Hand-over note: regional training authority, technical colleges

The authority equips its colleges by open tender and will call off 400 sets a year. Apprentices now queue for one large milling machine. They are to learn three-axis and five-axis work on a desktop CNC router at an ordinary bench.

**Work**
- Cutter travel is 300 x 200 mm, and at least 80 mm upright.
- A 400 x 200 mm sheet must lie flat on a clear bed. Flat work weighs up to 5 kg.
- For five-axis lessons the cutter must meet small pieces, up to 0.5 kg, from straight above to 90 degrees either way, and all the way round. The test piece is a 12 mm brass bar, 30 mm long, cut on its end and its sides.
- Materials are plastics, hardwood, brass and aluminium, cut dry. Chips and dust get everywhere.
- A heavy cut pushes with 100 N. In a finishing cut of 10 N, parts should hold 0.1 mm.
- The colleges own cutters with 3.175 mm shanks. They want at least 10,000 rpm, and 3 m/min between cuts in the plane.

**Place**
- Each bench gives 750 mm width and 750 mm depth, with a shelf 500 mm up. Machine, controls and leads must fit there.
- Two people carry a set between rooms, so it may weigh 30 kg at most.
- Supply is a 230 V socket. Jobs come from a classroom PC over USB.

**Safety and upkeep**
- Electrical equipment must follow IEC 60204-1. After an emergency stop or a mains dip, nothing may start until someone resets it.
- College staff must be able to change the spindle with hand keys.

**Price**
The tender ceiling is 2,400 euros a set before tax, and price carries most of the marks. Processes and suppliers are open.

## Design

## What the bench and the cut ask for

The load case is 100 N at the cutter. It is worst with the cutter at bed level, 223 mm below the X screw. On the tilting work it acts at the bar's end, 37 mm from the tilt axis. The bench depth of 750 mm and the price ceiling settle most of the layout.

| Choice | Taken | Rejected, and why |
|---|---|---|
| Long travel | Bed stands, gantry travels | Travelling bed: 400 mm sheet + 300 mm travel + 56 mm motor = 756 mm, over the bench's 750 |
| Five axes | Tilt-and-turn table bolted to the bed | Tilting spindle head: each added motor hangs 0.69 kg on a slide that weighs 1.7 kg with its spindle |
| Linear drive | Ball screws | Toothed belt at 40 mm a turn: 0.6 N m x 2π / 0.04 m = 94 N, under the cut's 100 |
| Guides | Round rods, held at their ends | Profiled rails: stiffer, but dearer, and they need flat seats along their whole length |
| Bed | Slotted aluminium planks | Steel plate, 240 x 470 x 15 mm: 13 kg of the 30 allowed |

## Fitting the tilting table under the gantry

The table is 314 mm long and the uprights stand 283 mm apart. It is therefore bolted lengthwise, with four M6 T-bolts in the bed's slots, and comes off for flat work. The spindle must be raised before the gantry passes over it.

The tilt axis lies 50 mm above the bed. The end of the chuck's spindle sweeps a radius of 48.2 mm, which leaves 1.8 mm. A window in the base plate lets it through.

## Force and torque, axis by axis

Five equal NEMA 23 steppers run open loop, which serves the price. I count on 0.6 N m from four of them while cutting. The tilt motor gets more current, for 0.9 N m.

| Axis | Needed | Given | Carried by |
|---|---|---|---|
| X, Y | 100 N | 0.6 x 2π x 0.9 / 0.005 = 680 N | 16 mm screw, 5 mm lead, two 7000A bearings |
| Z | 100 N + 17 N weight | 0.6 x 2π x 0.9 / 0.004 = 850 N | 12 mm screw, 4 mm lead, two 708A bearings |
| Tilt, A | 100 N x 37 mm = 3.7 N m | 0.9 x 60/12 x 0.95 = 4.3 N m | four 6200 bearings |
| Turn, C | 100 N x 6 mm = 0.6 N m | 0.6 x 60/15 x 0.95 = 2.3 N m | two 7000A bearings, 12 mm between centres |
| Spindle | 100 N x 1.6 mm = 0.16 N m | 0.26 N m | its own bearings |

With the turn axis's 4:1 belt, the tilt would reach only 3.4 N m, so it gets 5:1. Each screw's fixed pair stands back to back, with a ground ring between the inner rings. The ring is picked to the measured shoulder and keeps the preload.

## Rods that hang free between their ends

The Y rods are 16 mm and span 420 mm. The gantry and all it carries weigh about 11.2 kg, so each rod takes 55 N at mid-span with the carriage central. It sags 55 x 420³ / (48 x 206,000 x 3,217) = 0.13 mm if its ends can turn. With the carriage, about 5 kg, at the right end of its travel, the right rod takes 55 + 5 x 9.81 x 110 / 216 + 6 for the X motor's overhang = 86 N, and sags 0.20 mm. A 12 mm rod would sag 3.2 times as much.

The X rods are 16 mm as well, 120 mm apart, and span 283 mm. Rods of 12 mm could let the cutter's tip move 0.17 mm in a finishing cut of 10 N, over the 0.1 allowed. The carriage has one 70 mm bushing on each. With that, the travel is 201 mm. Uprights 13 mm closer together would leave 188 mm, and a second bushing set apart from the first would cut into the 200. A 100 N cut at bed level loads the lower rod with 100 x 283 / 120 = 236 N. The rod bends 236 x 283³ / (48 x 206,000 x 3,217) = 0.17 mm with ends free to turn, or a quarter of that with ends held fast. The cutter's tip moves about three times as far. This is a machine for light cuts.

## Pieces for 400 sets a year

At this volume moulds and castings do not pay. Slotted profile replaces milled rails, and slot nuts replace many threads.

| Pieces | Material | Process, and what it asks of the shape |
|---|---|---|
| Bed planks | 6063-T6 | Extruded, sawn, drilled: all slots run lengthwise |
| End members, uprights, crossbeam, cross members, box sides and lead rail | 6063-T6 | Profile or bar, sawn and milled: screws with slot nuts must fall on the slots |
| Carriage block, Z plates, spindle clamps, shaft supports, tail block, box front | 6061-T6 | Milled from plate or block |
| Bearing cartridges, chuck housing | 6061-T6 | Turned: bearing seats open to both ends |
| Guide rods | Hardened shaft steel | Cut and faced; X and Y rods tapped |
| Trunnion base, cradle, motor plate, work clamps | S235, zinc-plated | Laser-cut flat, then tapped where needed |
| Stub shafts, chuck spindle, spacers | C45 | Turned, keyways milled |
| Box lid, floor, rear; chain bracket | 5052-H32 | Laser-cut; only the bracket is bent |
| Control board | FR4 | Etched and soldered |

Bought parts include the steppers, ball screws, bushings, bearings, belts and pulleys, a 65 mm four-jaw chuck and a 52 mm brushed 48 V spindle. The brushed spindle serves the price. Its ER11 collet takes the colleges' 3.175 mm shanks.

## Nothing starts by itself

Mains passes a fused inlet, a rocker, the stop button and a relay that holds itself in. The stop, the rocker or a mains dip drops the relay, and only the reset button pulls it in again. The controller takes no power from USB, so it forgets the job. A second stop contact halts the job at once.

The 48 V supply gives 16.7 A. At the spindle's current limit the board draws 12.8 + 2.7 + 0.2 = 15.7 A.

The Z and spindle leads run through an 18-link chain, six links lying still on the crossbeam and twelve rolling to a bracket on the carriage. They hang with the X lead behind the right upright. Slack for the gantry lies in loops on the bench.

## Order of building, and reaching things later

1. Build the Y screw, cross members and rods into the front member. Add the tail block, rear member and motor, then the planks.
2. Fit the left upright, X screw, carriage, X rods and right upright, then the crossbeam and chain.
3. Screw the back plate to the carriage. Build the Z unit on the bench, set it on its dowels, and add the top plate and motor.
4. Bolt on the finished tilting table, then clamp in the spindle. Wire and test the box.

The spindle lifts out upward after two M5 pinch screws are slackened and its plug is pulled. The Y coupling's screw is reached through the tail block, from below once the bed is on.

## Verdicts

| Target | Verdict |
|---|---|
| 300 x 200 mm travel | Met: 310 x 201 mm, all of it over the bed |
| 80 mm upright | Met: 99 mm |
| 400 x 200 mm sheet | Met: bed 240 x 470 mm, with no screw head above it |
| 5 kg on the bed | To be tested for sag |
| 100 N cut | Met by the drives, but for 95 N at the test bar's end if the tilt turns while the bar is gripped for its sides: to reach 100 N there, its pulley needs at least 64 teeth, not 60; bending as above |
| 0.1 mm at 10 N | To be tested: the X rods alone give 0.01 to 0.05 mm at the tip, a tenth of three times their bend at 100 N. The Y rods' sag, 0.20 mm at worst or a quarter of that with ends held fast, shows in the depth of long parts and must be measured too: if the parts miss 0.1 mm, these rods must be thicker or supported along their length |
| 90 degrees either way, all round | Met |
| 0.5 kg in the chuck | Met for holding: 0.2 N m with its centre 37 mm from the tilt axis. Larger pieces take a 100 N cut only within 40 mm of the tilt axis and 22 mm of the turn axis while these turn. Question to the buyer: will lighter cuts do beyond that? And how tall are the pieces? The cutter's tip rises to 154 + 19 - 125 = 48 mm above the tilt axis, 22 mm above the jaws; cutting the end of a taller piece needs a shorter cutter or a higher Z unit |
| Test bar, end and sides | End met. Sides to be tried: gripped 19 mm deep, as for its end, the bar stands 11 mm out of the jaws, and with the bar level the collet nut lets the cutter reach only the last 8 mm or so. For the sides it is therefore gripped 11 mm deep and turned end for end: 8 + 8 = 16 mm from each end covers its 30 with 2 mm to spare. Its end, then 45 mm from the tilt axis, takes 95 N while the tilt turns. Standing still at full current, the tilt motor gives 1.2 N m: 1.2 x 60/12 x 0.95 / 0.045 m = 127 N |
| 10,000 rpm | Met: 12,000 |
| Plastics, hardwood, brass, aluminium, cut dry | To be tried: feeds and depths that stay under 100 N have to be found for each |
| 3 m/min | To be tested: planned 4 m/min, at 792 motor rpm |
| Bench and shelf | Met without the screen: 577 wide, 658 deep with loops, 444 high. Any brake on top of the Z motor and the screen must fit within the same 750 x 750 x 500 mm |
| 30 kg | To be weighed with the screen, home switches, filters, seals and any brakes: the estimate without them is 25 kg, which leaves 5 kg |
| Dust | Missed at the control box, which holds 230 V: against metal chips its vents and fan need filters and its socket gaps seals. These have to be worked out, and its heat must then be tested. To be tested elsewhere: bearing shields and wipers are the only seals. The spindle's fan inlets, open above its brushes, need a filter as well |
| 230 V, USB, 3.175 mm shanks | Met; a C13 mains lead comes with the set |
| IEC 60204-1, reset | Circuit provides the reset; conformity to be tested |
| Spindle change | Met, with the machine drawn out from under the shelf: the spindle lifts about 200 mm, so the screen must open above it |
| 2,400 euros | Not costed: the set must be priced with its screen, home switches, filters, seals and any brakes before the tender. Round rods, open-loop steppers, the brushed spindle and sawn profile serve it |

Trade-offs, some of which must change:
- There are no limit switches or encoders, so lost steps go unseen. The board has inputs for home switches and a probe; the switches must still be added, so that a loss shows at the next homing.
- No axis has a brake; motor current holds position. A stop cuts that current: the Z motor needs a brake, unless it proves to hold the slide's 17 N unpowered. So does the tilt motor, unless it holds a 0.5 kg piece's 0.2 N m. The brakes' room, their supply and their release by the board have to be worked out.
- Nothing guards the cutter. That need is missed: the set must include a screen with a door switch that stops spindle and axes. Its frame, its door under the shelf and its wiring have to be worked out; it adds weight and cost. If a hand can reach the cutter before it has run down, the door must lock until it stands.
- The bed's M5 screws stand in the planks' slots, with their heads 7 mm below the top. Between the slots, M6 heads would stand 6 mm proud, the front four within the cutter's reach, and a cutter can shatter on them. The T-bolts slide over the sunk heads, but chips must be cleared out before a key fits.

The model below has no screen, no home switches, no filters, no seals on the box, no brakes and no mains lead. Its release waits for the screen, the home switches, the filters and seals, the brakes or their tests, and the costing.

design.py (build123d, millimetres) builds the pieces and their assembly, and ends with product, the parts list, where each made piece names the folder of its shop programs. Its other words: bodies: what moves as one, the first standing still; joins: how the copies of a body hold; joints: a tree, each at 0 in the pose drawn; after: joints that move first; stops: copies that meet at the end of a range; couples: gears, screws, belts and cables; cables: drawn only; order: each copy with the way it comes from, and how far; show: about six seconds of the product at work; beside: lies by the product; prop: only held or worked on; in_place: wound, tied or threaded where it sits; carries: the load of its use; yearly: how many are made in a year; spec: the ratings, loads, sizes and flows of such a product; drives: what moves each axis; tools: tool points with their payload; unit: two parts of one bought reducer or screw. Part 1 of 4:

FILE: design.py
"""Desktop five-axis CNC router, 300 x 200: gantry machine, A/C trunnion, control box and tool set."""
import math
from functools import cache

from build123d import *


LEFT, RIGHT, FRONT, BACK, DOWN, UP = (-1, 0, 0), (1, 0, 0), (0, -1, 0), (0, 1, 0), (0, 0, -1), (0, 0, 1)
SIDES = (-1, 1)
BELOW, ABOVE = (Align.CENTER, Align.CENTER, Align.MAX), (Align.CENTER, Align.CENTER, Align.MIN)

# ---------------------------------------------------------------- standards
PITCH = {3: 0.5, 4: 0.7, 5: 0.8, 6: 1, 8: 1.25, 10: 1.5}
CLEARANCE = {3: 3.4, 4: 4.5, 5: 5.5, 6: 6.6, 8: 9}
COUNTERBORE = {4: 8, 5: 10}
COUNTERSINK = {3: 6.8, 4: 9, 5: 11.2}  # ISO 10642
CAP_HEAD = {3: (5.5, 2.5), 4: (7, 3), 5: (8.5, 4), 6: (10, 5), 8: (13, 6)}  # ISO 4762: head, key
PAN_HEAD = {3: (5.6, 2.4), 4: (8, 3.1), 6: (12, 4.6)}  # ISO 7045: diameter, height
BUTTON_HEAD = (7.6, 2.2, 2.5)  # ISO 7380 M4: diameter, height, key
BEARINGS = {"688": (8, 16, 5, 10.6), "708": (8, 22, 7, 12.5), "7000": (10, 26, 8, 15.1), "6200": (10, 30, 9, 16.4)}  # bore, outside, width, inner ring
LOCKNUTS = {8: (13, 6.8, 2.4), 10: (16, 8.4, 3)}  # with a nylon insert: flats, hexagon, crown
SLEEVE, TOOTHED_WASHER = (6.4, 12, 10), (4.3, 8, 0.8)  # bore, outside, thickness
M4_NUT_H, LUG_T, LUG_BARREL = 3.2, 0.8, (5, 11)
SEATS = {name: (outside - 0.015, width) for name, (_, outside, width, _) in BEARINGS.items()}  # N7: diameter, depth
LEAD_IN, SMALL_LEAD_IN = 0.5, 0.3
BEARING_WEB = 2  # shoulder between a pair of bearings
RING_WALL, RING_PLAY = 2, 0.05  # a ground ring between the inner rings, picked in steps of 0.01 to the shoulder's measured width, keeps the pair's preload and takes the nut's force past the balls
SLIT = 1.5
MOTOR_W, MOTOR_L, MOTOR_FLANGE, MOTOR_BOLTS, MOTOR_PILOT = 56.4, 56, 5, 47.14, 38.1  # NEMA 23
MOTOR_SHAFT_D, MOTOR_SHAFT_L, MOTOR_FLAT = 6.35, 21, 0.5
MOTOR_OUTLET = (0, -MOTOR_W / 2 - 2, 6 - MOTOR_L)
MOTOR_HOLES = [(a * MOTOR_BOLTS / 2, b * MOTOR_BOLTS / 2) for a in SIDES for b in SIDES]
COUPLING_D, COUPLING_L, COUPLING_HUB = 20, 30, 10
COUPLING_SCREWS = [(2.5, 6.5, z) for z in (4, COUPLING_L - 4)]
BALL_SCREWS = {"1605": (16, 5, 10), "1204": (12, 4, 8)}  # diameter, lead, fixed journal
FIXED_BEARINGS = {"1605": "7000", "1204": "708"}  # angular-contact bearings, in matched pairs
BALL_NUTS = {"1605": (28, 42, 48, 10, 40, 38, 5), "1204": (22, 35, 42, 8, 30, 32, 4)}  # body, length, flange, its thickness, flats, bolt circle, screws
DRIVE_JOURNAL = 8
KEY_W, KEYWAY_DEPTH = 3, 1.8  # DIN 6885 for a 10 mm shaft

# ---------------------------------------------------------------- extrusions: half outlines, across and inward from the face
WALL = {30: 2.5, 20: 1.8}
T_SLOT = {30: [(4.1, 0), (4.1, 2.5), (8, 2.5), (8, 5.4), (4.4, 9)], 20: [(3.1, 0), (3.1, 1.8), (5.5, 1.8), (5.5, 3.4), (2.8, 6.1)]}
WEB_ROOM = {30: [(5, 12.5), (5, 8.3), (9, 4.3)], 20: [(3, 8.2), (3, 5.9), (6.1, 2.8)]}  # the hollow between two cells
CORE_HOLE = {30: 6.8, 20: 4.2}
CORNER_R = {30: 2, 20: 1.5}
CORNER_HOLE_D, CORNER_HOLE_IN = 3, 3.5
SHALLOW_SLOT = [(3.1, 0), (3.1, 1.8), (5.5, 1.8), (5.5, 3.4), (4.4, 4.5)]
PLANK_W, PLANK_T, SLOT_PITCH = 120, 15, 30
PLANK_SLOT = [(3.2, 0), (3.2, 1.8), (10.6, 1.8), (10.6, 4.6), (3.2, 10.5), (3.2, 12)]
PLANK_END_SLOT = [(3.2, 0), (3.2, 1.8), (5, 1.8), (5, 4.6), (3.2, 6), (3.2, 12)]  # the outer half of an outer slot
PLANK_ARCH = [(3.2, 0), (3.2, 2.6), (4.6, 2.6), (4.6, 1.8), (9.3, 1.8), (9.3, 3.2), (2.8, 8.4), (2.8, 9.6)]  # the bed's screws bear on the webs between these arches: 2 N m, with threadlocker
PLANK_EDGE_SLOT = [(3, 0), (3, 1.8), (5.7, 1.8), (5.7, 8.2)]

# ---------------------------------------------------------------- base and Y axis
BASE_W, BASE_L, MEMBER_T, BASE_H = 260, 480, 30, 60
BED_L = 470
BED_Z = BASE_H + PLANK_T
BED_Y = (BASE_L - BED_L) / 2
BED_SCREWS_X = (45, 75)  # from the bed's middle, in the planks' inner slots
BED_SCREW_ROOM_D, BED_SCREW_SINK = 9, PLANK_SLOT[-1][1]  # the heads bear on the slots' floor, and T-bolts slide over them
RELIEF_X, RELIEF_W, RELIEF_H, RELIEF_R = 71, 42, 7, 4
Y_Z, Y_ROD_X = BASE_H / 2, 108
Y_ROD_D = 16
ROD_SEAT = MEMBER_T - WALL[30]  # rods bear on the inside of the outer wall
ROD_TAP = 16
Y_ROD_L = BASE_L - 2 * WALL[30]
Y_BUSH_D, Y_BUSH_L = 28, 37  # LM16UU
CARTRIDGE_D, CARTRIDGE_L, CARTRIDGE_FLANGE_D, CARTRIDGE_FLANGE = 32, 24, 58, 3
CARTRIDGE_WEB_D = 22
CARTRIDGE_SEAT = ROD_SEAT  # leaves room for the screw's locknut
CARTRIDGE_SCREWS = [(a * 18, b * 15, CARTRIDGE_FLANGE) for a in SIDES for b in SIDES]
TAIL_W, TAIL_T, TAIL_R, TAIL_SPIGOT_D, TAIL_SPIGOT = 56, 15, 4, 38, 3
TAIL_ROOM_D, TAIL_ROOM_Z, TAIL_WEB_D = 23, 8.5, 14
KEY_HOLE_D = 6  # passes a coupling's clamp screw and its key
TAIL_KEY_HOLES = {way: [(way[1] * COUPLING_SCREWS[0][1], way[1] * TAIL_W / 2, COUPLING_SCREWS[0][2])] for way in (BACK, FRONT)}  # from above, and from below once the bed is on
SHAFT_GRIP, Z_SHAFT_GRIP = 13, 18  # motor shaft inside its coupling

# ---------------------------------------------------------------- gantry and X axis
GANTRY_Y, GANTRY_W, FOOT_LIFT = 325, 283, 6  # front of the feet; width between the uprights
UPRIGHT_W, UPRIGHT_H, FOOT_L, FOOT_H, FOOT_R, UPRIGHT_BEVEL = 150, 370, 75, 62, 12, 12
UPRIGHT_X = (GANTRY_W + MEMBER_T) / 2
SLEEVE_SEAT_D, SLEEVE_SINK = 12.5, T_SLOT[MEMBER_T][-1][1]  # sleeves carry the foot's screws past the slots' lips
CROSS_T, CROSS_H, CROSS_SCREW_Z, CROSS_TAP = 20, 40, 10, 11.5  # under the bed
CROSS_Y = (15, 75)  # from the front of the feet
X_Y, X_Z, X_ROD_Z, X_ROD_D = 120, 297, 60, 16
X_ROD_L = GANTRY_W + 2 * ROD_SEAT
BEAM_T, BEAM_H, BEAM_Z, BEAM_SCREW_Z = 20, 60, 230, 20
BEAM_L = GANTRY_W + 2 * MEMBER_T
BEAM_SINK = T_SLOT[BEAM_T][-1][1]  # the screws' heads bear on the floor of the slots
CHAIN_PITCH, CHAIN_H, CHAIN_W, CHAIN_R, CHAIN_BAR = 15, 15, 19.6, 18, 2
CHAIN_X, CHAIN_LINKS, CHAIN_BACK = 71.5, 6, 2  # the run that lies still, behind the beam's slot
CHAIN_ROLLING, CHAIN_END_X = 12, 45  # the links that roll and their end on the carriage, behind the Z unit
CHAIN_SCREWS = [((k + 0.5) * CHAIN_PITCH, -CHAIN_BACK, CHAIN_H) for k in (2, 5)]
CHAIN_END_SCREWS = [(CHAIN_PITCH / 2, s * 4, CHAIN_H - CHAIN_BAR) for s in SIDES]
BRACKET_T, BRACKET_R, BRACKET_W, BRACKET_H, BRACKET_ARM = 3, 3, 30, 26, 20  # carries the chain's end
BRACKET_Z, BRACKET_SCREWS, BRACKET_TAP = BEAM_Z + BEAM_H / 2 + 2 * CHAIN_R + CHAIN_H, [(s * 8, BRACKET_T, 17) for s in SIDES], 9
CLIP_T, CLIP_W, GANTRY_CLIP_D, GANTRY_CLIP_Z, CARRIAGE_CLIP_D = 1.2, 10, 11, 100, 8  # the leads are held where they meet a moving body

# ---------------------------------------------------------------- carriage and Z axis, about the Z screw
SPINDLE_X, Z_Y, SPINDLE_AHEAD = 6, 42, 60  # Z_Y from the front of the feet
Z_W, Z_PLATE_T, Z_PLATE_FRONT, Z_PLATE_BACK = 80, 12, -29, 32
Z_BOTTOM, Z_TOP = 217, 376  # the inner faces of the two plates
Z_ROD_X, Z_ROD_D, Z_ROD_SEAT = 27, 12, 9
Z_ROD_PLAY, Z_ROD_SCREW_L = 0.2, 6  # the plates seat on the back plate, then set screws lock the rods
Z_ROD_L = Z_TOP - Z_BOTTOM + 2 * Z_ROD_SEAT - Z_ROD_PLAY
BACK_T, BACK_H = 10, Z_TOP - Z_BOTTOM
BACK_Y = Z_PLATE_BACK - BACK_T / 2
BACK_SCREW_X, BACK_TAP, BACK_DOWEL_X = 33, 15, 12
Z_NUT_ROOM, Z_NUT_ROOM_R, Z_NUT_ROOM_DEPTH = 32, 4.5, 2  # takes the heads of the nut's screws at the bottom of the stroke
Z_BOSS_D, Z_WEB_D = 30, 18  # under the bottom plate, round the lower bearing
Z_BOSS = Z_NUT_ROOM_DEPTH + 2 * BEARINGS["708"][2] + BEARING_WEB - Z_PLATE_T
COUPLING_ROOM_D, PILOT_DEPTH = 24, 2
BLOCK_LEFT, BLOCK_W, BLOCK_H, BLOCK_BACK, BLOCK_BEVEL = -37.5, 45, 158, 22, 5
BLOCK_FRONT = Z_Y + Z_PLATE_BACK - X_Y
BLOCK_SCREWS = [(BLOCK_W / 2 + a * 13, BLOCK_FRONT, b * 54) for a in SIDES for b in SIDES]
BLOCK_DOWELS = [(BLOCK_W / 2, BLOCK_FRONT, b * 12) for b in SIDES]
BLOCK_WINDOWS, BLOCK_WINDOW_D = [(0, -26, b * 34) for b in SIDES], 24
BLOCK_CLIP, BLOCK_CLIP_TAP = (34, 12, BLOCK_H / 2), 6  # ends above the bushing's bore
DOWEL_D, DOWEL_PRESS_D, DOWEL_SLIP_D, DOWEL_L, DOWEL_DEPTH = 4, 3.98, 4.03, 16, 9  # ISO 2338 m6, tight in one piece and free in the other
X_BUSH_D, BUSH_L, BUSH_FLANGE_D, BUSH_FLANGE_W, BUSH_FLANGE, BUSH_BOLTS = 28, 70, 48, 37, 6, 38  # LMK16LUU
BUSH_D, Z_BUSH_L = 21, 30  # LM12UU
CLAMP_FRONT, CLAMP_BACK, CLAMP_SCREW_X = -95, 20, -33
UPPER_CLAMP_Z, LOWER_CLAMP_Z = 345, 306
SPINDLE_D, SPINDLE_L, SPINDLE_Z, CAP_D, CAP_H = 52, 125, 235, 56.5, 26
HOLDER_Z, HOLDER_D, HOLDER_L, HOLDER_THREAD = 219, 16, 38, 9
COLLET_D, COLLET_L, COLLET_ANGLE, SHANK_D = 11.5, 18, 8, 3.175  # ER11
NUT_Z, CUTTER_L, CUTTER_GRIP = 175, 38, 17  # the cutter stands out as far as the drills do
CUTTER_Z = NUT_Z + CUTTER_GRIP - CUTTER_L

# ---------------------------------------------------------------- trunnion: x along the A axis, origin where A and C cross
STEEL_T, TRUNNION_BASE_T, A_HEIGHT = 5, 6, 44
TRUNNION_AT = (-15, 150, BED_Z + TRUNNION_BASE_T + A_HEIGHT)  # bolted lengthwise to the bed for five-axis work
PEDESTAL = dict(bore=30, height=A_HEIGHT, top=28, width=44, length=28, foot=84, foot_t=10, bolts=2 * SLOT_PITCH, bolt=6, pinch=5, pinch_z=21.5)  # like an SK30; its bolts end over the bed's slots
SHAFT_CLAMP = dict(bore=10, height=20, top=14, width=18, length=14, foot=42, foot_t=7, bolts=32, bolt=5, pinch=4, pinch_z=9)  # like an SK10
FLAT_L, FLAT_DEPTH, FLAT_SCREW, FLAT_SCREW_L = 10, 0.8, 5, 10  # a set screw from under the cradle takes the A axis's torque
PEDESTAL_X = (-84, 146)
PEDESTAL_TAPS = [(PEDESTAL["length"] / 2, a * 17, z) for a in SIDES for z in (-24, 11)]
COLLAR_D, COLLAR_L, SHAFT_D, SPACER_L, SPACER_BORE = 15, 9, 10, 10, 10.2
SHAFT_CLAMP_X = tuple(x - s * ((PEDESTAL["length"] + SHAFT_CLAMP["length"]) / 2 + COLLAR_L) for x, s in zip(PEDESTAL_X, SIDES))
TRUNNION_ENDS = tuple(x + s * PEDESTAL["length"] / 2 for x, s in zip(PEDESTAL_X, SIDES))
TRUNNION_WING = [(36, -42), (95, -68), (95, -118)]
TRUNNION_BOLTS, TRUNNION_BOLT_L = [(x, a * SLOT_PITCH, -A_HEIGHT) for x in (-46, 113) for a in SIDES], 16  # T-bolts in the bed's slots
WINDOW_X, WINDOW_W, WINDOW_R = (-57, 119), 44, 35  # room for the cradle to swing
CRADLE_Z, CRADLE_W, CRADLE_R = -SHAFT_CLAMP["height"], 55, 40
C_MOTOR_X, C_TENSION_SLOT, MOTOR_SLOT_W = 75.7, 4, 5  # for a 270-3M belt; the motor slides in slots to tension it
C_MOTOR_PAD = (62, 58)  # the cradle is wider under the motor, round the slots
A_MOTOR_Y, A_MOTOR_Z, A_TENSION_SLOT, A_SLOT_OFFSET = -90.8, -12, 6, 1.5  # for a 297-3M belt, which slackens enough to pass the flanges
MOTOR_PLATE = [(25, -43), (25, 28), (-24, 28), (-58, 20), (-123, 20), (-123, -43)]
MOTOR_PLATE_HOLE, PILOT_CLEARANCE = 20, 38.5
BELT_PITCH, BELT_BACK, PULLEY_TEETH, PINION_TEETH = 3, 1.25, 60, {"A": 12, "C": 15}  # HTD 3M
A_BELT_W, C_BELT_W, A_PULLEY_L, PINION_HUB = 15, 9, 20, 6
C_PULLEY_L, C_HUB_D, C_RIM_W, C_DISH_D, C_DISH = 10, 20, 11, 35, 6  # dished over the bearing housing
A_KEY_L, C_KEY_L = 14, 8
STUB_THREAD, THREAD_UNDER_NUT = 13, 2  # M10
HOUSING_D, HOUSING_H, HOUSING_SPIGOT_D, HOUSING_SEAT_D, HOUSING_BOLTS, HOUSING_WEB_D = 53, 8, 31.8, 32, 44, 22
CHUCK_WEB = 4  # between the chuck's bearings
HOUSING_TOP = CRADLE_Z + HOUSING_H
HOUSING_BOTTOM = HOUSING_TOP - 2 * BEARINGS["7000"][2] - CHUCK_WEB
CHUCK_D, CHUCK_H, CHUCK_Z, CHUCK_BOLTS, CHUCK_REGISTER_D = 65, 22, -7, 36, 16
BACKPLATE_D, BACKPLATE_T, CHUCK_REGISTER, CHUCK_SHOULDER_D, CHUCK_THREAD = 48, 4, 2, 14, 6
JAW_W, JAW_STEP, BLANK_D, BLANK_L, BLANK_Z = 8, 9, 12, 30, 7

# ---------------------------------------------------------------- control box: origin under the middle of its front face
BOX_FRONT_W, BOX_H, BOX_FRONT_T, BOX_R = 146, 82, 15, 6
BOX_L, BOX_SIDE_X, SIDE_T, SIDE_H, SHEET_T, REAR_T, REAR_H = 370, 57, 20, 60, 1.5, 3, 72
BOX_W, BOX_END = 2 * BOX_SIDE_X + SIDE_T, BOX_FRONT_T + BOX_L
FLOOR_Z, LID_Z = (BOX_H - SIDE_H) / 2, (BOX_H + SIDE_H) / 2
SHEET_SCREWS = [(a * BOX_SIDE_X, y) for a in SIDES for y in (BOX_FRONT_T + 38, BOX_END - 20)]
RUBBER_FEET, RUBBER_FOOT = [(a * 55, y) for a in SIDES for y in (BOX_FRONT_T + 15, BOX_END - 40)], (22, 18.5, 11)  # top, sole, height
BOX_AT, BOX_TURN = (-262.5, 60, RUBBER_FOOT[2] + SHEET_T - FLOOR_Z), 2.3
FRONT_POCKET_W, FRONT_POCKET_H, FRONT_POCKET_R, FRONT_WALL = 52, 54, 8, 3  # behind the switch
FRONT_EARTH, FRONT_TAP = (14, BOX_FRONT_T, 18), 7
RELAY_AT, RELAY_BODY, RELAY_BOLTS, RELAY_FLANGE = (27, BOX_FRONT_T, 47), (28, 21.5, 36), 38, 2  # LY2F
ROCKER_X, ROCKER_D, PANEL_PLAY = -18, 20, 0.2
STOP_AT, STOP_D, STOP_SEAT_D, MUSHROOM_D = (92, BOX_H / 2), 16, 28, 30  # in the left side: along it, and high
LEGEND = (STOP_D + PANEL_PLAY, 40, 1)  # the stop's yellow ground
RESET_AT, RESET_D, RESET_SEAT_D = (47, 31), 12, 22  # in the right side
RAIL_Y, RAIL_Z, RAIL_L, RAIL_T, RAIL_H, RAIL_SCREW_IN = 137, 21, 145, 6, 8, 15  # on the right side's lowest slot; the leads are tied to it
SUPPLY_W, SUPPLY_L, SUPPLY_H, SUPPLY_Y = 68, 260, 30, 208
SUPPLY_SCREWS = [(a * 24, b * 100) for a in SIDES for b in SIDES]
VENTS, VENT_L, VENT_W = [(a * 19, BOX_FRONT_T + 8 + 7 * k) for a in SIDES for k in range(7)], 30, 3.5
EARTH_STUD, REAR_EARTH_STUD = (2, 362), (41, 24)
BOARD_W, BOARD_L, BOARD_T, BOARD_Y, STANDOFF_H = 92, 240, 1.6, 225, 35
BOARD_Z = FLOOR_Z + STANDOFF_H
BOARD_HOLES, BOARD_HOLE_D = [(x, y) for x, ys in ((-41, (-115, 3, 115)), (41, (-115, -60, 3, 61, 115))) for y in ys], 3.2
TONGUES, TONGUE_R = [(-120, -66), (-54, -4), (10, 108)], 1  # the board reaches through the right side, and holds its sockets at the outer face
MOTOR_SOCKETS = {"A": -42, "C": -16, "Y": 22, "X": 48, "Z": 74}  # along the board
SPINDLE_SOCKET, INPUT_SOCKET, USB_SOCKET, POLE_PITCH, SOCKET_DEPTH = 101, -86, -112, 5.08, 12
SOCKET_MOUTH, INPUTS = BOX_W / 2 + 1, [*"XYZAC", "PROBE"]  # a home switch for each axis and a probe can be plugged in
MARKER_SLEEVE = (70, 82)  # from the plug; it tells the trunnion's two leads apart
POWER_TERMINAL, FAN_HEADER, STOP_HEADER = (-14, 113), (-30, 114), (37, -99)
PORT_Z, PORT_H, PORT_R, PORT_PLAY = 50, 16, 4.5, 1.5  # round each tongue; no finger passes the sockets
PORTS = [(BOARD_Y + (start + end) / 2, end - start + 2 * PORT_PLAY) for start, end in TONGUES]  # middle, length
FAN_AT, FAN_W, FAN_T, FAN_BOLTS = (-25, BOX_H / 2), 40, 10, 32
INLET_AT, INLET_W, INLET_H, INLET_BOLTS = (21, 52), 27, 31, 36  # IEC 60320 C14
END_TAP = 14

# ---------------------------------------------------------------- tool set, on the bench
STRAP_L, STRAP_W, STRAP_SLOT_X, STRAP_SLOT_L, STRAP_JACK_X, STRAP_BOLT_X = 52, 18, 6, 26, -19, 14
T_HEAD_L, T_HEAD_W, T_HEAD_H, STRAP_SCREW_L = 22, 9.5, 2.6, 45  # the head can't turn in the bed's slots
STRAPS_AT = [(-375, -160), (-305, -168), (-365, -110), (-298, -118)]
COLLETS_AT = [(40, -170), (65, -170)]
DRILLS_AT, DRILL_L, DRILL_COLLAR_D, DRILL_FAN = (-128, -190), 38, 6.5, 15
DRILL_SIZES = [k / 10 for k in range(1, 11)]


# ================================================================ features
def at(point, way=UP, side=None):
    """A place at the point, with its z along way and its x along side."""
    return Plane(point, x_dir=side, z_dir=way).location


def ring_of(diameter, angles):
    return [(diameter / 2 * math.cos(math.radians(a)), diameter / 2 * math.sin(math.radians(a))) for a in angles]


def four_on(diameter):
    return ring_of(diameter, (45, 135, 225, 315))


def nut_holes(size):
    """The bolt pattern of a ball nut, along and across its flats."""
    circle = BALL_NUTS[size][5]
    return four_on(circle) + (ring_of(circle, (0, 180)) if size == "1605" else [])


def holes(points, way, d, depth, lead=0):
    """Holes into the face that looks along way, with a 45 degree lead-in."""
    with Locations(*[at(p, way) for p in points]):
        Cylinder(d / 2, depth, align=BELOW, mode=Mode.SUBTRACT)
        if lead:
            Cone(d / 2, d / 2 + lead, lead, align=BELOW, mode=Mode.SUBTRACT)


def tap_drill(size):
    return round(size - PITCH[size] + 0.01, 1)


def drilled_depth(size, thread):
    return thread + 3 * PITCH[size]


def tapped(points, way, size, depth):
    """Blind tapped holes: the drill goes three pitches past the thread."""
    holes(points, way, size, depth)
    holes(points, way, tap_drill(size), drilled_depth(size, depth))


def countersunk(points, way, size, depth):
    holes(points, way, CLEARANCE[size], depth, (COUNTERSINK[size] - CLEARANCE[size]) / 2)


def turn(*profile, mode=Mode.ADD):
    """Revolves a half section of (radius, z) about Z."""
    with BuildSketch(Plane.XZ) as half:
        Polygon(*profile, align=None)
    revolve(half.sketch, Axis.Z, mode=mode)


def brick(x, y, z, mode=Mode.ADD):
    """A block between two values on each axis."""
    with Locations((sum(x) / 2, sum(y) / 2, sum(z) / 2)):
        Box(abs(x[1] - x[0]), abs(y[1] - y[0]), abs(z[1] - z[0]), mode=mode)


def hexagon(flats, z, height, mode=Mode.ADD):
    with BuildSketch(Plane.XY.offset(z)) as outline:
        RegularPolygon(flats / 2, 6, major_radius=False)
    extrude(outline.sketch, height, mode=mode)


def slot_outline(right, left=None):
    """A slot that opens toward +y, from its half outlines."""
    return [(-x, -d) for x, d in left or right] + [(x, -d) for x, d in reversed(right)]


def round_corners(sketch, points, radius):
    fillet([v for v in sketch.vertices() if any(math.dist((v.X, v.Y), p) < 0.01 for p in points)], radius)


# ================================================================ extruded sections
@cache
def t_slot_section(series, cells):
    """The usual T-slot profile, one cell thick and so many cells wide."""
    centres, half = [(k - (cells - 1) / 2) * series for k in range(cells)], series / 2
    quarter = WEB_ROOM[series]
    room = [*[(x, -y) for x, y in quarter], *reversed(quarter)]
    with BuildSketch() as section:
        RectangleRounded(series * cells, series, CORNER_R[series])
        with Locations(*[Location((u, s * half), 90 - 90 * s) for u in centres for s in SIDES], *[Location((s * half * cells, 0), -90 * s) for s in SIDES]):
            Polygon(*slot_outline(T_SLOT[series]), align=None, mode=Mode.SUBTRACT)
        with Locations(*[(u, 0) for u in centres]):
            Circle(CORE_HOLE[series] / 2, mode=Mode.SUBTRACT)
        with Locations(*[(u + half, 0) for u in centres[:-1]]):
            Polygon(*room, *[(-x, -y) for x, y in room], align=None, mode=Mode.SUBTRACT)
        if series == 30:
            with GridLocations(series * cells - 2 * CORNER_HOLE_IN, series - 2 * CORNER_HOLE_IN, 2, 2):
                Circle(CORNER_HOLE_D / 2, mode=Mode.SUBTRACT)
            with Locations(*[(u + half, s * half) for u in centres[:-1] for s in SIDES]):
                Rectangle(0.6, 0.6, rotation=45, mode=Mode.SUBTRACT)  # marking line
    return section.sketch


def plank_section():
    crown_r, crown_z = PLANK_ARCH[-1]
    with BuildSketch() as section:
        with Locations((0, PLANK_T / 2)):
            RectangleRounded(PLANK_W, PLANK_T, 0.8)
        for k, halves in zip((-1.5, -0.5, 0.5, 1.5), ((PLANK_SLOT, PLANK_END_SLOT), (PLANK_SLOT,), (PLANK_SLOT,), (PLANK_END_SLOT, PLANK_SLOT))):
            with Locations((k * SLOT_PITCH, PLANK_T)):
                Polygon(*slot_outline(*halves), align=None, mode=Mode.SUBTRACT)
        with Locations(*[Location((k * SLOT_PITCH, 0), 180) for k in (-1, 0, 1)]):
            Polygon(*slot_outline(PLANK_ARCH), align=None, mode=Mode.SUBTRACT)
        with Locations(*[(k * SLOT_PITCH, crown_z) for k in (-1, 0, 1)]):
            Circle(crown_r, mode=Mode.SUBTRACT)
        with Locations(*[Location((s * PLANK_W / 2, PLANK_T / 2), -90 * s) for s in SIDES]):
            Polygon(*slot_outline(PLANK_EDGE_SLOT), align=None, mode=Mode.SUBTRACT)
    return Plane.XZ * section.sketch


def cross_section():
    """A 20 x 40 bar with a solid web, which keeps its strength round the bushing bores."""
    with BuildSketch() as section:
        RectangleRounded(CROSS_H, CROSS_T, CORNER_R[20])
        with Locations(*[Location((a * CROSS_SCREW_Z, s * CROSS_T / 2), 90 - 90 * s) for a in SIDES for s in SIDES]):
            Polygon(*slot_outline(SHALLOW_SLOT), align=None, mode=Mode.SUBTRACT)
    return at((-GANTRY_W / 2, 0, 0), RIGHT, UP) * section.sketch


def member_section():
    return at((-BASE_W / 2, 0, 0), RIGHT, UP) * t_slot_section(MEMBER_T, BASE_H // MEMBER_T)


def upright_section():
    return at((0, UPRIGHT_W / 2, 0), UP, BACK) * t_slot_section(MEMBER_T, UPRIGHT_W // MEMBER_T)


def beam_section():
    return at((-BEAM_L / 2, 0, 0), RIGHT, UP) * t_slot_section(BEAM_T, BEAM_H // BEAM_T)


def side_section():
    return at((0, BOX_FRONT_T, BOX_H / 2), BACK, UP) * t_slot_section(SIDE_T, SIDE_H // SIDE_T)


# ================================================================ base
def plank_holes(side):
    return [(side * (x - PLANK_W / 2), y - BED_Y, PLANK_T) for y in (MEMBER_T / 2, BASE_L - MEMBER_T / 2) for x in BED_SCREWS_X]


def plank(side):
    with BuildPart() as piece:
        extrude(plank_section(), BED_L, dir=BACK)
        holes(plank_holes(side), UP, CLEARANCE[5], PLANK_T)
        holes(plank_holes(side), UP, BED_SCREW_ROOM_D, BED_SCREW_SINK)
    return piece.part


def make_left_plank():
    return plank(-1)


def make_right_plank():
    return plank(1)


MEMBER_CENTRE = (0, MEMBER_T / 2, 0)
MEMBER_RODS = [(s * Y_ROD_X, MEMBER_T / 2, 0) for s in SIDES]
MEMBER_BOLTS = [(u, MEMBER_T / 2, v) for u, v in MOTOR_HOLES]


def end_member():
    """What both end members share; the inner face looks along +y."""
    with BuildPart() as piece:
        extrude(member_section(), BASE_W, dir=RIGHT)
        with BuildSketch(Plane.XZ):
            with Locations(*[(s * RELIEF_X, -BASE_H / 2) for s in SIDES]):
                RectangleRounded(RELIEF_W, 2 * RELIEF_H, RELIEF_R)
        extrude(amount=MEMBER_T, both=True, mode=Mode.SUBTRACT)
        holes(MEMBER_RODS, BACK, Y_ROD_D, ROD_SEAT, LEAD_IN)
        holes(MEMBER_RODS, BACK, CLEARANCE[6], MEMBER_T)
    return piece.part


def make_front_member():
    with BuildPart() as piece:
        add(end_member())
        holes([MEMBER_CENTRE], BACK, CARTRIDGE_D, CARTRIDGE_SEAT, LEAD_IN)
    return piece.part


def make_rear_member():
    with BuildPart() as piece:
        add(end_member())
        holes([MEMBER_CENTRE], BACK, MOTOR_PILOT, MEMBER_T, LEAD_IN)  # NEMA 23 pilot
        holes(MEMBER_BOLTS, BACK, CLEARANCE[4], MEMBER_T)
    return piece.part


def guide_rod(d, length, thread=0):
    with BuildPart() as piece:
        Cylinder(d / 2, length, align=ABOVE)
        chamfer(piece.edges().filter_by(GeomType.CIRCLE), LEAD_IN)
        if thread:
            tapped([(0, 0, 0)], DOWN, 6, thread)
            tapped([(0, 0, length)], UP, 6, thread)
    return piece.part


def make_y_rod():
    return guide_rod(Y_ROD_D, Y_ROD_L, ROD_TAP)


def make_x_rod():
    return guide_rod(X_ROD_D, X_ROD_L, ROD_TAP)


def make_z_rod():
    return guide_rod(Z_ROD_D, Z_ROD_L)


CARTRIDGE_BODY_D = CARTRIDGE_D - 0.04
CARTRIDGE_WEB_Z = CARTRIDGE_FLANGE - BEARINGS["7000"][2]


def make_bearing_cartridge():
    """The fixed end of the X and Y screws: two 7000 bearings, back to back, either side of a shoulder."""
    body, flange, seat = CARTRIDGE_BODY_D / 2, CARTRIDGE_FLANGE_D / 2, SEATS["7000"][0]
    with BuildPart() as piece:
        turn((CARTRIDGE_WEB_D / 2, -CARTRIDGE_L), (body - LEAD_IN, -CARTRIDGE_L), (body, LEAD_IN - CARTRIDGE_L), (body, 0),
             (flange, 0), (flange, CARTRIDGE_FLANGE), (CARTRIDGE_WEB_D / 2, CARTRIDGE_FLANGE))
        holes([(0, 0, CARTRIDGE_FLANGE)], UP, seat, BEARINGS["7000"][2], LEAD_IN)
        holes([(0, 0, -CARTRIDGE_L)], DOWN, seat, CARTRIDGE_L + CARTRIDGE_WEB_Z - BEARING_WEB, LEAD_IN)
        countersunk(CARTRIDGE_SCREWS, UP, 4, CARTRIDGE_FLANGE)
    return piece.part


def tail_outline():
    with BuildSketch() as outline:
        RectangleRounded(TAIL_W, TAIL_W, TAIL_R)
    return outline.sketch


def make_tail_block():
    """Steadies the motor end of the Y screw, and takes the motor's bolts."""
    with BuildPart() as piece:
        extrude(tail_outline(), TAIL_T)
        Cylinder(TAIL_SPIGOT_D / 2, TAIL_SPIGOT, align=BELOW)
        holes([(0, 0, -TAIL_SPIGOT)], DOWN, TAIL_ROOM_D, TAIL_SPIGOT + TAIL_ROOM_Z)
        holes([(0, 0, TAIL_T)], UP, TAIL_WEB_D, TAIL_T)
        holes([(0, 0, TAIL_T)], UP, *SEATS["688"], LEAD_IN)
        holes([(u, v, TAIL_T) for u, v in MOTOR_HOLES], UP, 4, TAIL_T)
        for way, points in TAIL_KEY_HOLES.items():
            holes(points, way, KEY_HOLE_D, TAIL_W / 2)
    return piece.part


# ================================================================ gantry
def upright_points(inward):
    """Points on the inner face: the screw's axis, the rods, the foot's screws and the motor's bolts; the sleeves lie on the outer one."""
    x, z = inward * MEMBER_T / 2, X_Z - FOOT_LIFT
    foot, sleeves = ([(face, y, Y_Z - FOOT_LIFT + s * CROSS_SCREW_Z) for y in CROSS_Y for s in SIDES] for face in (x, -x))
    return dict(centre=[(x, X_Y, z)], rods=[(x, X_Y, z + s * X_ROD_Z) for s in SIDES], foot=foot, sleeves=sleeves, motor=[(x, X_Y + u, z + v) for u, v in MOTOR_HOLES])


def upright_outline():
    """The L that is left of the profile."""
    with BuildSketch(Plane.YZ) as outline:
        Polygon((0, 0), (UPRIGHT_W, 0), (UPRIGHT_W, UPRIGHT_H), (FOOT_L + UPRIGHT_BEVEL, UPRIGHT_H), (FOOT_L, UPRIGHT_H - UPRIGHT_BEVEL), (FOOT_L, FOOT_H), (0, FOOT_H), align=None)
        round_corners(outline, [(FOOT_L, FOOT_H)], FOOT_R)
    return outline.sketch


def upright(inward):
    points, way = upright_points(inward), (inward, 0, 0)
    with BuildPart() as piece:
        extrude(upright_section(), UPRIGHT_H, dir=UP)
        extrude(upright_outline(), MEMBER_T, both=True, mode=Mode.INTERSECT)
        holes(points["rods"], way, X_ROD_D, ROD_SEAT, LEAD_IN)
        holes(points["rods"] + points["foot"], way, CLEARANCE[6], MEMBER_T)
        holes(points["sleeves"], (-inward, 0, 0), SLEEVE_SEAT_D, SLEEVE_SINK)
    return piece.part


def make_left_upright():
    with BuildPart() as piece:
        add(upright(1))
        holes(upright_points(1)["centre"], RIGHT, CARTRIDGE_D, CARTRIDGE_SEAT, LEAD_IN)
    return piece.part


def make_right_upright():
    with BuildPart() as piece:
        add(upright(-1))
        holes(upright_points(-1)["centre"], LEFT, MOTOR_PILOT, MEMBER_T, LEAD_IN)  # NEMA 23 pilot
        holes(upright_points(-1)["motor"], LEFT, CLEARANCE[4], MEMBER_T)
    return piece.part


CROSS_BORES = [(k * Y_ROD_X, -CROSS_T / 2, 0) for k in (-1, 0, 1)]
CROSS_NUT_TAPS = [(u, -CROSS_T / 2, v) for u, v in nut_holes("1605")]
CROSS_SLOT_DEPTH = SHALLOW_SLOT[-1][1]  # the threads begin under the slots
CROSS_SET_SCREWS = [(s * Y_ROD_X, 0, CROSS_H / 2) for s in SIDES]
CROSS_END_TAPS = {s: [(s * GANTRY_W / 2, 0, a * CROSS_SCREW_Z) for a in SIDES] for s in SIDES}


def make_cross_member():
    with BuildPart() as piece:
        extrude(cross_section(), GANTRY_W, dir=RIGHT)
        holes(CROSS_BORES, FRONT, Y_BUSH_D, CROSS_T, LEAD_IN)
        holes(CROSS_NUT_TAPS, FRONT, 5, CROSS_T)
        holes(CROSS_NUT_TAPS, FRONT, CLEARANCE[5], CROSS_SLOT_DEPTH)
        holes(CROSS_SET_SCREWS, UP, 4, CROSS_H / 2)
        for s in SIDES:
            tapped(CROSS_END_TAPS[s], (s, 0, 0), 6, CROSS_TAP)
    return piece.part


BEAM_HOLES = [(s * UPRIGHT_X, BEAM_T / 2, a * BEAM_SCREW_Z) for s in SIDES for a in SIDES]


def make_crossbeam():
    with BuildPart() as piece:
        extrude(beam_section(), BEAM_L, dir=RIGHT)
        holes(BEAM_HOLES, BACK, CLEARANCE[5], BEAM_T)
        holes(BEAM_HOLES, BACK, COUNTERBORE[5], BEAM_SINK)
    return piece.part


# ================================================================ carriage and Z slide
BLOCK_BUSHES = [(0, 0, s * X_ROD_Z) for s in SIDES]
BLOCK_NUT_TAPS = [(0, v, u) for u, v in nut_holes("1605")]
BLOCK_BUSH_TAPS = [(0, u, z + v) for _, _, z in BLOCK_BUSHES for u, v in four_on(BUSH_BOLTS)]
BLOCK_BRACKET_TAPS = [(BLOCK_W / 2 + x, BLOCK_BACK, BRACKET_Z - X_Z + z) for x, _, z in BRACKET_SCREWS]
SHORT_TAP, LONG_TAP = 10, 13


def block_outline():
    with BuildSketch(Plane.YZ) as outline:
        with Locations(((BLOCK_FRONT + BLOCK_BACK) / 2, 0)):
            Rectangle(BLOCK_BACK - BLOCK_FRONT, BLOCK_H)
        chamfer(outline.vertices().group_by(Axis.X)[-1], BLOCK_BEVEL)
    return outline.sketch


def make_carriage_block():
    """Rides on the X rods; its origin is on the screw's axis, in the left face."""
    with BuildPart() as piece:
        extrude(block_outline(), BLOCK_W, dir=RIGHT)
        holes([(0, 0, 0)], LEFT, BALL_NUTS["1605"][0], BLOCK_W, LEAD_IN)
        holes(BLOCK_BUSHES, LEFT, X_BUSH_D, BLOCK_W, LEAD_IN)
        holes(BLOCK_WINDOWS, LEFT, BLOCK_WINDOW_D, BLOCK_W)
        tapped(BLOCK_NUT_TAPS, LEFT, 5, LONG_TAP)
        tapped(BLOCK_BUSH_TAPS, LEFT, 4, SHORT_TAP)
        tapped(BLOCK_SCREWS, FRONT, 5, LONG_TAP)
        holes(BLOCK_DOWELS, FRONT, DOWEL_PRESS_D, DOWEL_DEPTH)
        tapped([BLOCK_CLIP], UP, 4, BLOCK_CLIP_TAP)
        tapped(BLOCK_BRACKET_TAPS, BACK, 4, BRACKET_TAP)
    return piece.part


CHAIN_END = (CHAIN_END_X - SPINDLE_X - BLOCK_LEFT - BLOCK_W / 2, UPRIGHT_W + BEAM_T / 2 + CHAIN_BACK - X_Y - BLOCK_BACK, -CHAIN_H)  # on the bracket
BRACKET_TAPS = [(CHAIN_END[0] + x, CHAIN_END[1] + y, 0) for x, y, _ in CHAIN_END_SCREWS]
BRACKET_BEND, BRACKET_CORNER = BRACKET_T + BRACKET_R, 3


def bracket_outline(start):
    """From y = start back to the arm, which passes behind the right upright."""
    half, tip, front, back = BRACKET_W / 2, CHAIN_END[0] + CHAIN_PITCH, CHAIN_END[1] - BRACKET_ARM / 2, CHAIN_END[1] + BRACKET_ARM / 2
    corners = [(-half, start), (half, start), (half, front), (tip, front), (tip, back), (-half, back)]
    with BuildSketch() as outline:
        Polygon(*corners, align=None)
        round_corners(outline, corners[2:], BRACKET_CORNER)
    return outline.sketch


def make_chain_bracket():
    """Its upright leg lies on the back of the carriage block, y = 0."""
    with BuildPart() as piece:
        extrude(bracket_outline(BRACKET_BEND), BRACKET_T, dir=UP)
        with BuildSketch(Plane.YZ):
            with Locations((BRACKET_BEND, BRACKET_BEND)):
                Circle(BRACKET_BEND)
                Circle(BRACKET_R, mode=Mode.SUBTRACT)
            Rectangle(BRACKET_BEND, BRACKET_BEND, align=Align.MIN, mode=Mode.INTERSECT)
        extrude(amount=BRACKET_W / 2, both=True)
        brick((-BRACKET_W / 2, BRACKET_W / 2), (0, BRACKET_T), (BRACKET_BEND, BRACKET_H))
        fillet(piece.edges().filter_by(Axis.Y).group_by(Axis.Z)[-1], BRACKET_CORNER)
        holes(BRACKET_SCREWS, BACK, CLEARANCE[4], BRACKET_T)
        holes(BRACKET_TAPS, DOWN, 3, BRACKET_T)
    return piece.part


BACK_SCREWS, BACK_DOWELS = ([(BLOCK_LEFT + x, -BACK_T / 2, X_Z - Z_BOTTOM + z) for x, _, z in points] for points in (BLOCK_SCREWS, BLOCK_DOWELS))
BACK_END_TAPS, BACK_END_DOWELS = ({way: [(s * x, 0, z) for s in SIDES] for way, z in ((DOWN, 0), (UP, BACK_H))} for x in (BACK_SCREW_X, BACK_DOWEL_X))


def back_outline():
    with BuildSketch(Plane.XZ) as outline:
        Rectangle(Z_W, BACK_H, align=(Align.CENTER, Align.MIN))
    return outline.sketch


def make_back_plate():
    with BuildPart() as piece:
        extrude(back_outline(), BACK_T / 2, both=True)
        countersunk(BACK_SCREWS, FRONT, 5, BACK_T)
        holes(BACK_DOWELS, FRONT, DOWEL_SLIP_D, BACK_T)
        for way, points in BACK_END_TAPS.items():
            tapped(points, way, 5, BACK_TAP)
            holes(BACK_END_DOWELS[way], way, DOWEL_PRESS_D, DOWEL_DEPTH)
    return piece.part


def z_rods(z):
    return [(s * Z_ROD_X, 0, z) for s in SIDES]


def z_plate_screws(z):
    return [(s * BACK_SCREW_X, BACK_Y, z) for s in SIDES]


def z_plate_dowels(z):
    return [(s * BACK_DOWEL_X, BACK_Y, z) for s in SIDES]


def z_rod_screws(z):
    return {(s, 0, 0): [(s * Z_W / 2, 0, z)] for s in SIDES}


TOP_ROD_SCREWS, BOTTOM_ROD_SCREWS = z_rod_screws(Z_ROD_SEAT / 2), z_rod_screws(Z_PLATE_T - Z_ROD_SEAT / 2)
TOP_KEY_HOLE = (COUPLING_SCREWS[1][1], Z_PLATE_FRONT, Z_PLATE_T - MOTOR_SHAFT_L + Z_SHAFT_GRIP - COUPLING_L + COUPLING_SCREWS[1][2])
Z_BEARING_TOP = (0, 0, Z_PLATE_T - Z_NUT_ROOM_DEPTH)


def z_plate_outline(front=Z_PLATE_FRONT, back=Z_PLATE_BACK):
    with BuildSketch() as outline:
        with Locations((0, (front + back) / 2)):
            RectangleRounded(Z_W, back - front, 1)
    return outline.sketch


def z_plate(inner, way, rod_screws):
    """What the top and the bottom plate share: dowelled and screwed to the back plate, with the rods in the face that looks along way."""
    with BuildPart() as piece:
        extrude(z_plate_outline(), Z_PLATE_T)
        holes(z_plate_screws(inner), way, CLEARANCE[5], Z_PLATE_T)
        holes(z_plate_dowels(inner), way, DOWEL_SLIP_D, Z_PLATE_T)
        holes(z_rods(inner), way, Z_ROD_D, Z_ROD_SEAT, LEAD_IN)
        for side, points in rod_screws.items():
            holes(points, side, 4, Z_W / 2 - Z_ROD_X)
    return piece.part


def make_top_plate():
    with BuildPart() as piece:
        add(z_plate(0, DOWN, TOP_ROD_SCREWS))
        holes([(0, 0, Z_PLATE_T)], UP, MOTOR_PILOT, PILOT_DEPTH, LEAD_IN)  # NEMA 23 pilot
        holes([(0, 0, Z_PLATE_T)], UP, COUPLING_ROOM_D, Z_PLATE_T)
        holes([(u, v, Z_PLATE_T) for u, v in MOTOR_HOLES], UP, 4, Z_PLATE_T)
        holes([TOP_KEY_HOLE], FRONT, KEY_HOLE_D, -Z_PLATE_FRONT)
    return piece.part


def make_bottom_plate():
    """The fixed end of the Z screw: two 708 bearings, back to back, either side of a shoulder."""
    with BuildPart() as piece:
        add(z_plate(Z_PLATE_T, UP, BOTTOM_ROD_SCREWS))
        Cylinder(Z_BOSS_D / 2, Z_BOSS, align=BELOW)
        with BuildSketch(Plane.XY.offset(Z_PLATE_T)):
            RectangleRounded(Z_NUT_ROOM, Z_NUT_ROOM, Z_NUT_ROOM_R)
        extrude(amount=-Z_NUT_ROOM_DEPTH, mode=Mode.SUBTRACT)
        holes([Z_BEARING_TOP], UP, Z_WEB_D, Z_PLATE_T + Z_BOSS)
        holes([Z_BEARING_TOP], UP, *SEATS["708"], SMALL_LEAD_IN)
        holes([(0, 0, -Z_BOSS)], DOWN, *SEATS["708"], SMALL_LEAD_IN)
    return piece.part


CLAMP_SPINDLE = (0, -SPINDLE_AHEAD, Z_PLATE_T)
CLAMP_SCREW = (CLAMP_SCREW_X, CLAMP_FRONT, Z_PLATE_T / 2)
CLAMP_SET_SCREWS = [(s * Z_ROD_X, CLAMP_BACK, Z_PLATE_T / 2) for s in SIDES]
CLAMP_TO_SLIT, CLAMP_TAP = -SPINDLE_AHEAD - CLAMP_FRONT, 47
CLAMP_NUT_TAPS = [(u, v, Z_PLATE_T) for u, v in nut_holes("1204")]


def spindle_clamp(centre_d):
    with BuildPart() as piece:
        extrude(z_plate_outline(CLAMP_FRONT, CLAMP_BACK), Z_PLATE_T)
        holes([CLAMP_SPINDLE], UP, SPINDLE_D, Z_PLATE_T, LEAD_IN)
        holes(z_rods(Z_PLATE_T), UP, BUSH_D, Z_PLATE_T, LEAD_IN)
        holes([(0, 0, Z_PLATE_T)], UP, centre_d, Z_PLATE_T, LEAD_IN)
        brick((-Z_W / 2, 0), (-SPINDLE_AHEAD - SLIT / 2, -SPINDLE_AHEAD + SLIT / 2), (0, Z_PLATE_T), Mode.SUBTRACT)
        holes([CLAMP_SCREW], FRONT, CLEARANCE[5], CLAMP_TO_SLIT)
        tapped([CLAMP_SCREW], FRONT, 5, CLAMP_TAP)
        holes(CLAMP_SET_SCREWS, BACK, 4, CLAMP_BACK)
    return piece.part


def make_upper_clamp():
    return spindle_clamp(COUPLING_ROOM_D)


def make_lower_clamp():
    with BuildPart() as piece:
        add(spindle_clamp(BALL_NUTS["1204"][0]))
        holes(CLAMP_NUT_TAPS, UP, 4, Z_PLATE_T)
    return piece.part


# ================================================================ trunnion
def support_outline(s):
    """The T of a shaft support, about its bore."""
    half = [(s["foot"] / 2, -s["height"]), (s["foot"] / 2, s["foot_t"] - s["height"]), (s["width"] / 2, s["foot_t"] - s["height"]), (s["width"] / 2, s["top"])]
    with BuildSketch(Plane.YZ) as outline:
        Polygon(*half, *[(-y, z) for y, z in reversed(half)], align=None)
    return outline.sketch


def support_bolts(s):
    return [(0, a * s["bolts"] / 2, s["foot_t"] - s["height"]) for a in SIDES]


def support_pinch(s):
    return (0, -s["width"] / 2, s["pinch_z"])


def shaft_support(s):
    with BuildPart() as piece:
        extrude(support_outline(s), s["length"] / 2, both=True)
        for a in SIDES:
            holes([(a * s["length"] / 2, 0, 0)], (a, 0, 0), s["bore"], s["length"], LEAD_IN)
        brick((-s["length"], s["length"]), (-SLIT / 2, SLIT / 2), (0, s["top"]), Mode.SUBTRACT)
        holes(support_bolts(s), UP, CLEARANCE[s["bolt"]], s["foot_t"])
        holes([support_pinch(s)], FRONT, s["pinch"], s["width"])
        holes([support_pinch(s)], FRONT, CLEARANCE[s["pinch"]], s["width"] / 2)
        holes([support_pinch(s)], FRONT, COUNTERBORE[s["pinch"]], s["pinch"])
    return piece.part


def make_bearing_block():
    with BuildPart() as piece:
        add(shaft_support(PEDESTAL))
        tapped(PEDESTAL_TAPS, RIGHT, 4, SHORT_TAP)
    return piece.part


FLAT_SCREW_TAP = (0, 0, -SHAFT_CLAMP["height"])


def make_shaft_clamp():
    with BuildPart() as piece:
        add(shaft_support(SHAFT_CLAMP))
        holes([FLAT_SCREW_TAP], DOWN, FLAT_SCREW, SHAFT_CLAMP["height"])
    return piece.part


PEDESTAL_BOLTS = [(x, y, -A_HEIGHT) for x in PEDESTAL_X for _, y, _ in support_bolts(PEDESTAL)]


def trunnion_base_outline():
    (left, right), half = TRUNNION_ENDS, PEDESTAL["foot"] / 2
    corners = [(left, half), (left, -half), *TRUNNION_WING, (right, TRUNNION_WING[-1][1]), (right, half)]
    with BuildSketch() as outline:
        Polygon(*corners, align=None)
        round_corners(outline, TRUNNION_WING[:2], 12)
        round_corners(outline, [corners[k] for k in (0, 1, -3, -2, -1)], 2)
        with Locations((sum(WINDOW_X) / 2, 0)):
            RectangleRounded(WINDOW_X[1] - WINDOW_X[0], WINDOW_W, 3, mode=Mode.SUBTRACT)
        Circle(WINDOW_R, mode=Mode.SUBTRACT)
        with Locations(*[p[:2] for p in TRUNNION_BOLTS]):
            Circle(CLEARANCE[6] / 2, mode=Mode.SUBTRACT)
    return outline.sketch


def make_trunnion_base():
    with BuildPart() as piece:
        extrude(Pos(0, 0, -A_HEIGHT) * trunnion_base_outline(), TRUNNION_BASE_T, dir=DOWN)
        holes(PEDESTAL_BOLTS, UP, PEDESTAL["bolt"], TRUNNION_BASE_T)
    return piece.part

CRADLE_CLAMP_TAPS = [(x, y, CRADLE_Z) for x in SHAFT_CLAMP_X for _, y, _ in support_bolts(SHAFT_CLAMP)]
CRADLE_HOUSING_SCREWS = [(u, v, CRADLE_Z - STEEL_T) for u, v in four_on(HOUSING_BOLTS)]


def cradle_outline():
    shoulder = math.sqrt(CRADLE_R ** 2 - (CRADLE_W / 2) ** 2)
    with BuildSketch() as outline:
        with Locations((sum(SHAFT_CLAMP_X) / 2, 0)):
            RectangleRounded(SHAFT_CLAMP_X[1] - SHAFT_CLAMP_X[0] + SHAFT_CLAMP["length"], CRADLE_W, 2)
        Circle(CRADLE_R)
        round_corners(outline, [(a * shoulder, b * CRADLE_W / 2) for a in SIDES for b in SIDES], 15)
        Circle(HOUSING_SEAT_D / 2, mode=Mode.SUBTRACT)
        with Locations((C_MOTOR_X, 0)):
            RectangleRounded(*C_MOTOR_PAD, 1)
            SlotCenterToCenter(C_TENSION_SLOT, PILOT_CLEARANCE, mode=Mode.SUBTRACT)  # NEMA 23 pilot and bolts
            with Locations(*MOTOR_HOLES):
                SlotCenterToCenter(C_TENSION_SLOT, MOTOR_SLOT_W, mode=Mode.SUBTRACT)
        with Locations((SHAFT_CLAMP_X[1], 0)):
            Circle(CLEARANCE[FLAT_SCREW] / 2, mode=Mode.SUBTRACT)  # for the set screw and its key
    return outline.sketch


def make_cradle():
    with BuildPart() as piece:
        extrude(Pos(0, 0, CRADLE_Z) * cradle_outline(), STEEL_T, dir=DOWN)
        holes(CRADLE_CLAMP_TAPS, UP, SHAFT_CLAMP["bolt"], STEEL_T)
        countersunk(CRADLE_HOUSING_SCREWS, DOWN, 4, STEEL_T)
    return piece.part


def motor_plate_outline():
    with BuildSketch() as outline:
        Polygon(*MOTOR_PLATE, align=None)
        fillet(outline.vertices(), 4)
        Circle(MOTOR_PLATE_HOLE / 2, mode=Mode.SUBTRACT)
        with Locations(*[p[1:] for p in PEDESTAL_TAPS]):
            Circle(5 / 2, mode=Mode.SUBTRACT)
        with Locations((A_MOTOR_Y + A_SLOT_OFFSET, A_MOTOR_Z)):
            SlotCenterToCenter(A_TENSION_SLOT, PILOT_CLEARANCE, mode=Mode.SUBTRACT)  # NEMA 23 pilot and bolts
            with Locations(*MOTOR_HOLES):
                SlotCenterToCenter(A_TENSION_SLOT, MOTOR_SLOT_W, mode=Mode.SUBTRACT)
    return outline.sketch


def make_motor_plate():
    with BuildPart() as piece:
        extrude(motor_plate_outline(), STEEL_T, dir=UP)
    return piece.part


IDLE_NUT_Z = PEDESTAL["length"]
A_PULLEY_Z = IDLE_NUT_Z + SPACER_L
DRIVE_NUT_Z = A_PULLEY_Z + A_PULLEY_L
A_KEY_Z, C_KEY_Z = A_PULLEY_Z + A_PULLEY_L / 2 - 1, HOUSING_BOTTOM - C_PULLEY_L / 2 + 0.5
C_NUT_Z = HOUSING_BOTTOM - C_PULLEY_L
FLAT_Z = -COLLAR_L - SHAFT_CLAMP["length"] / 2
THREAD_CHAMFER = 1


def stub_profile(nut_z):
    """From the cradle's clamp, over the collar and the bearing seat, to the M10 end."""
    r, start, end = SHAFT_D / 2, -COLLAR_L - SHAFT_CLAMP["length"], nut_z + STUB_THREAD
    return [(0, start), (r - LEAD_IN, start), (r, start + LEAD_IN), (r, -COLLAR_L), (COLLAR_D / 2, -COLLAR_L), (COLLAR_D / 2, 0),
            (r, 0), (r, end - THREAD_CHAMFER), (r - THREAD_CHAMFER, end), (0, end)]


def keyway_outline(z, length):
    with BuildSketch(Plane.YZ.offset(SHAFT_D / 2 - KEYWAY_DEPTH)) as outline:
        with Locations((0, z)):
            SlotOverall(length, KEY_W, rotation=90)
    return outline.sketch


def make_idle_shaft():
    with BuildPart() as piece:
        turn(*stub_profile(IDLE_NUT_Z))
    return piece.part


def make_drive_shaft():
    with BuildPart() as piece:
        turn(*stub_profile(DRIVE_NUT_Z))
        extrude(keyway_outline(A_KEY_Z, A_KEY_L), KEY_W, dir=RIGHT, mode=Mode.SUBTRACT)
        brick((SHAFT_D / 2 - FLAT_DEPTH, SHAFT_D), (-SHAFT_D, SHAFT_D), (FLAT_Z - FLAT_L / 2, FLAT_Z + FLAT_L / 2), Mode.SUBTRACT)
    return piece.part


def make_spacer():
    with BuildPart() as piece:
        Cylinder(COLLAR_D / 2, SPACER_L, align=ABOVE)
        holes([(0, 0, SPACER_L)], UP, SPACER_BORE, SPACER_L)
    return piece.part


BACKPLATE_Z = CHUCK_Z - BACKPLATE_T
BACKPLATE_SCREWS = [(u, v, BACKPLATE_Z) for u, v in four_on(CHUCK_BOLTS)]


def chuck_spindle_profile():
    r, end, register = SHAFT_D / 2, C_NUT_Z - CHUCK_THREAD, CHUCK_REGISTER_D / 2 - 0.01
    return [(0, end), (r - THREAD_CHAMFER, end), (r, end + THREAD_CHAMFER), (r, HOUSING_TOP), (CHUCK_SHOULDER_D / 2, HOUSING_TOP), (CHUCK_SHOULDER_D / 2, BACKPLATE_Z),
            (BACKPLATE_D / 2, BACKPLATE_Z), (BACKPLATE_D / 2, CHUCK_Z), (register, CHUCK_Z), (register, CHUCK_Z + CHUCK_REGISTER - LEAD_IN),
            (register - LEAD_IN, CHUCK_Z + CHUCK_REGISTER), (0, CHUCK_Z + CHUCK_REGISTER)]


def make_chuck_spindle():
    with BuildPart() as piece:
        turn(*chuck_spindle_profile())
        countersunk(BACKPLATE_SCREWS, DOWN, 4, BACKPLATE_T)
        extrude(keyway_outline(C_KEY_Z, C_KEY_L), KEY_W, dir=RIGHT, mode=Mode.SUBTRACT)
    return piece.part


HOUSING_TAPS = [(u, v, HOUSING_TOP) for u, v in four_on(HOUSING_BOLTS)]
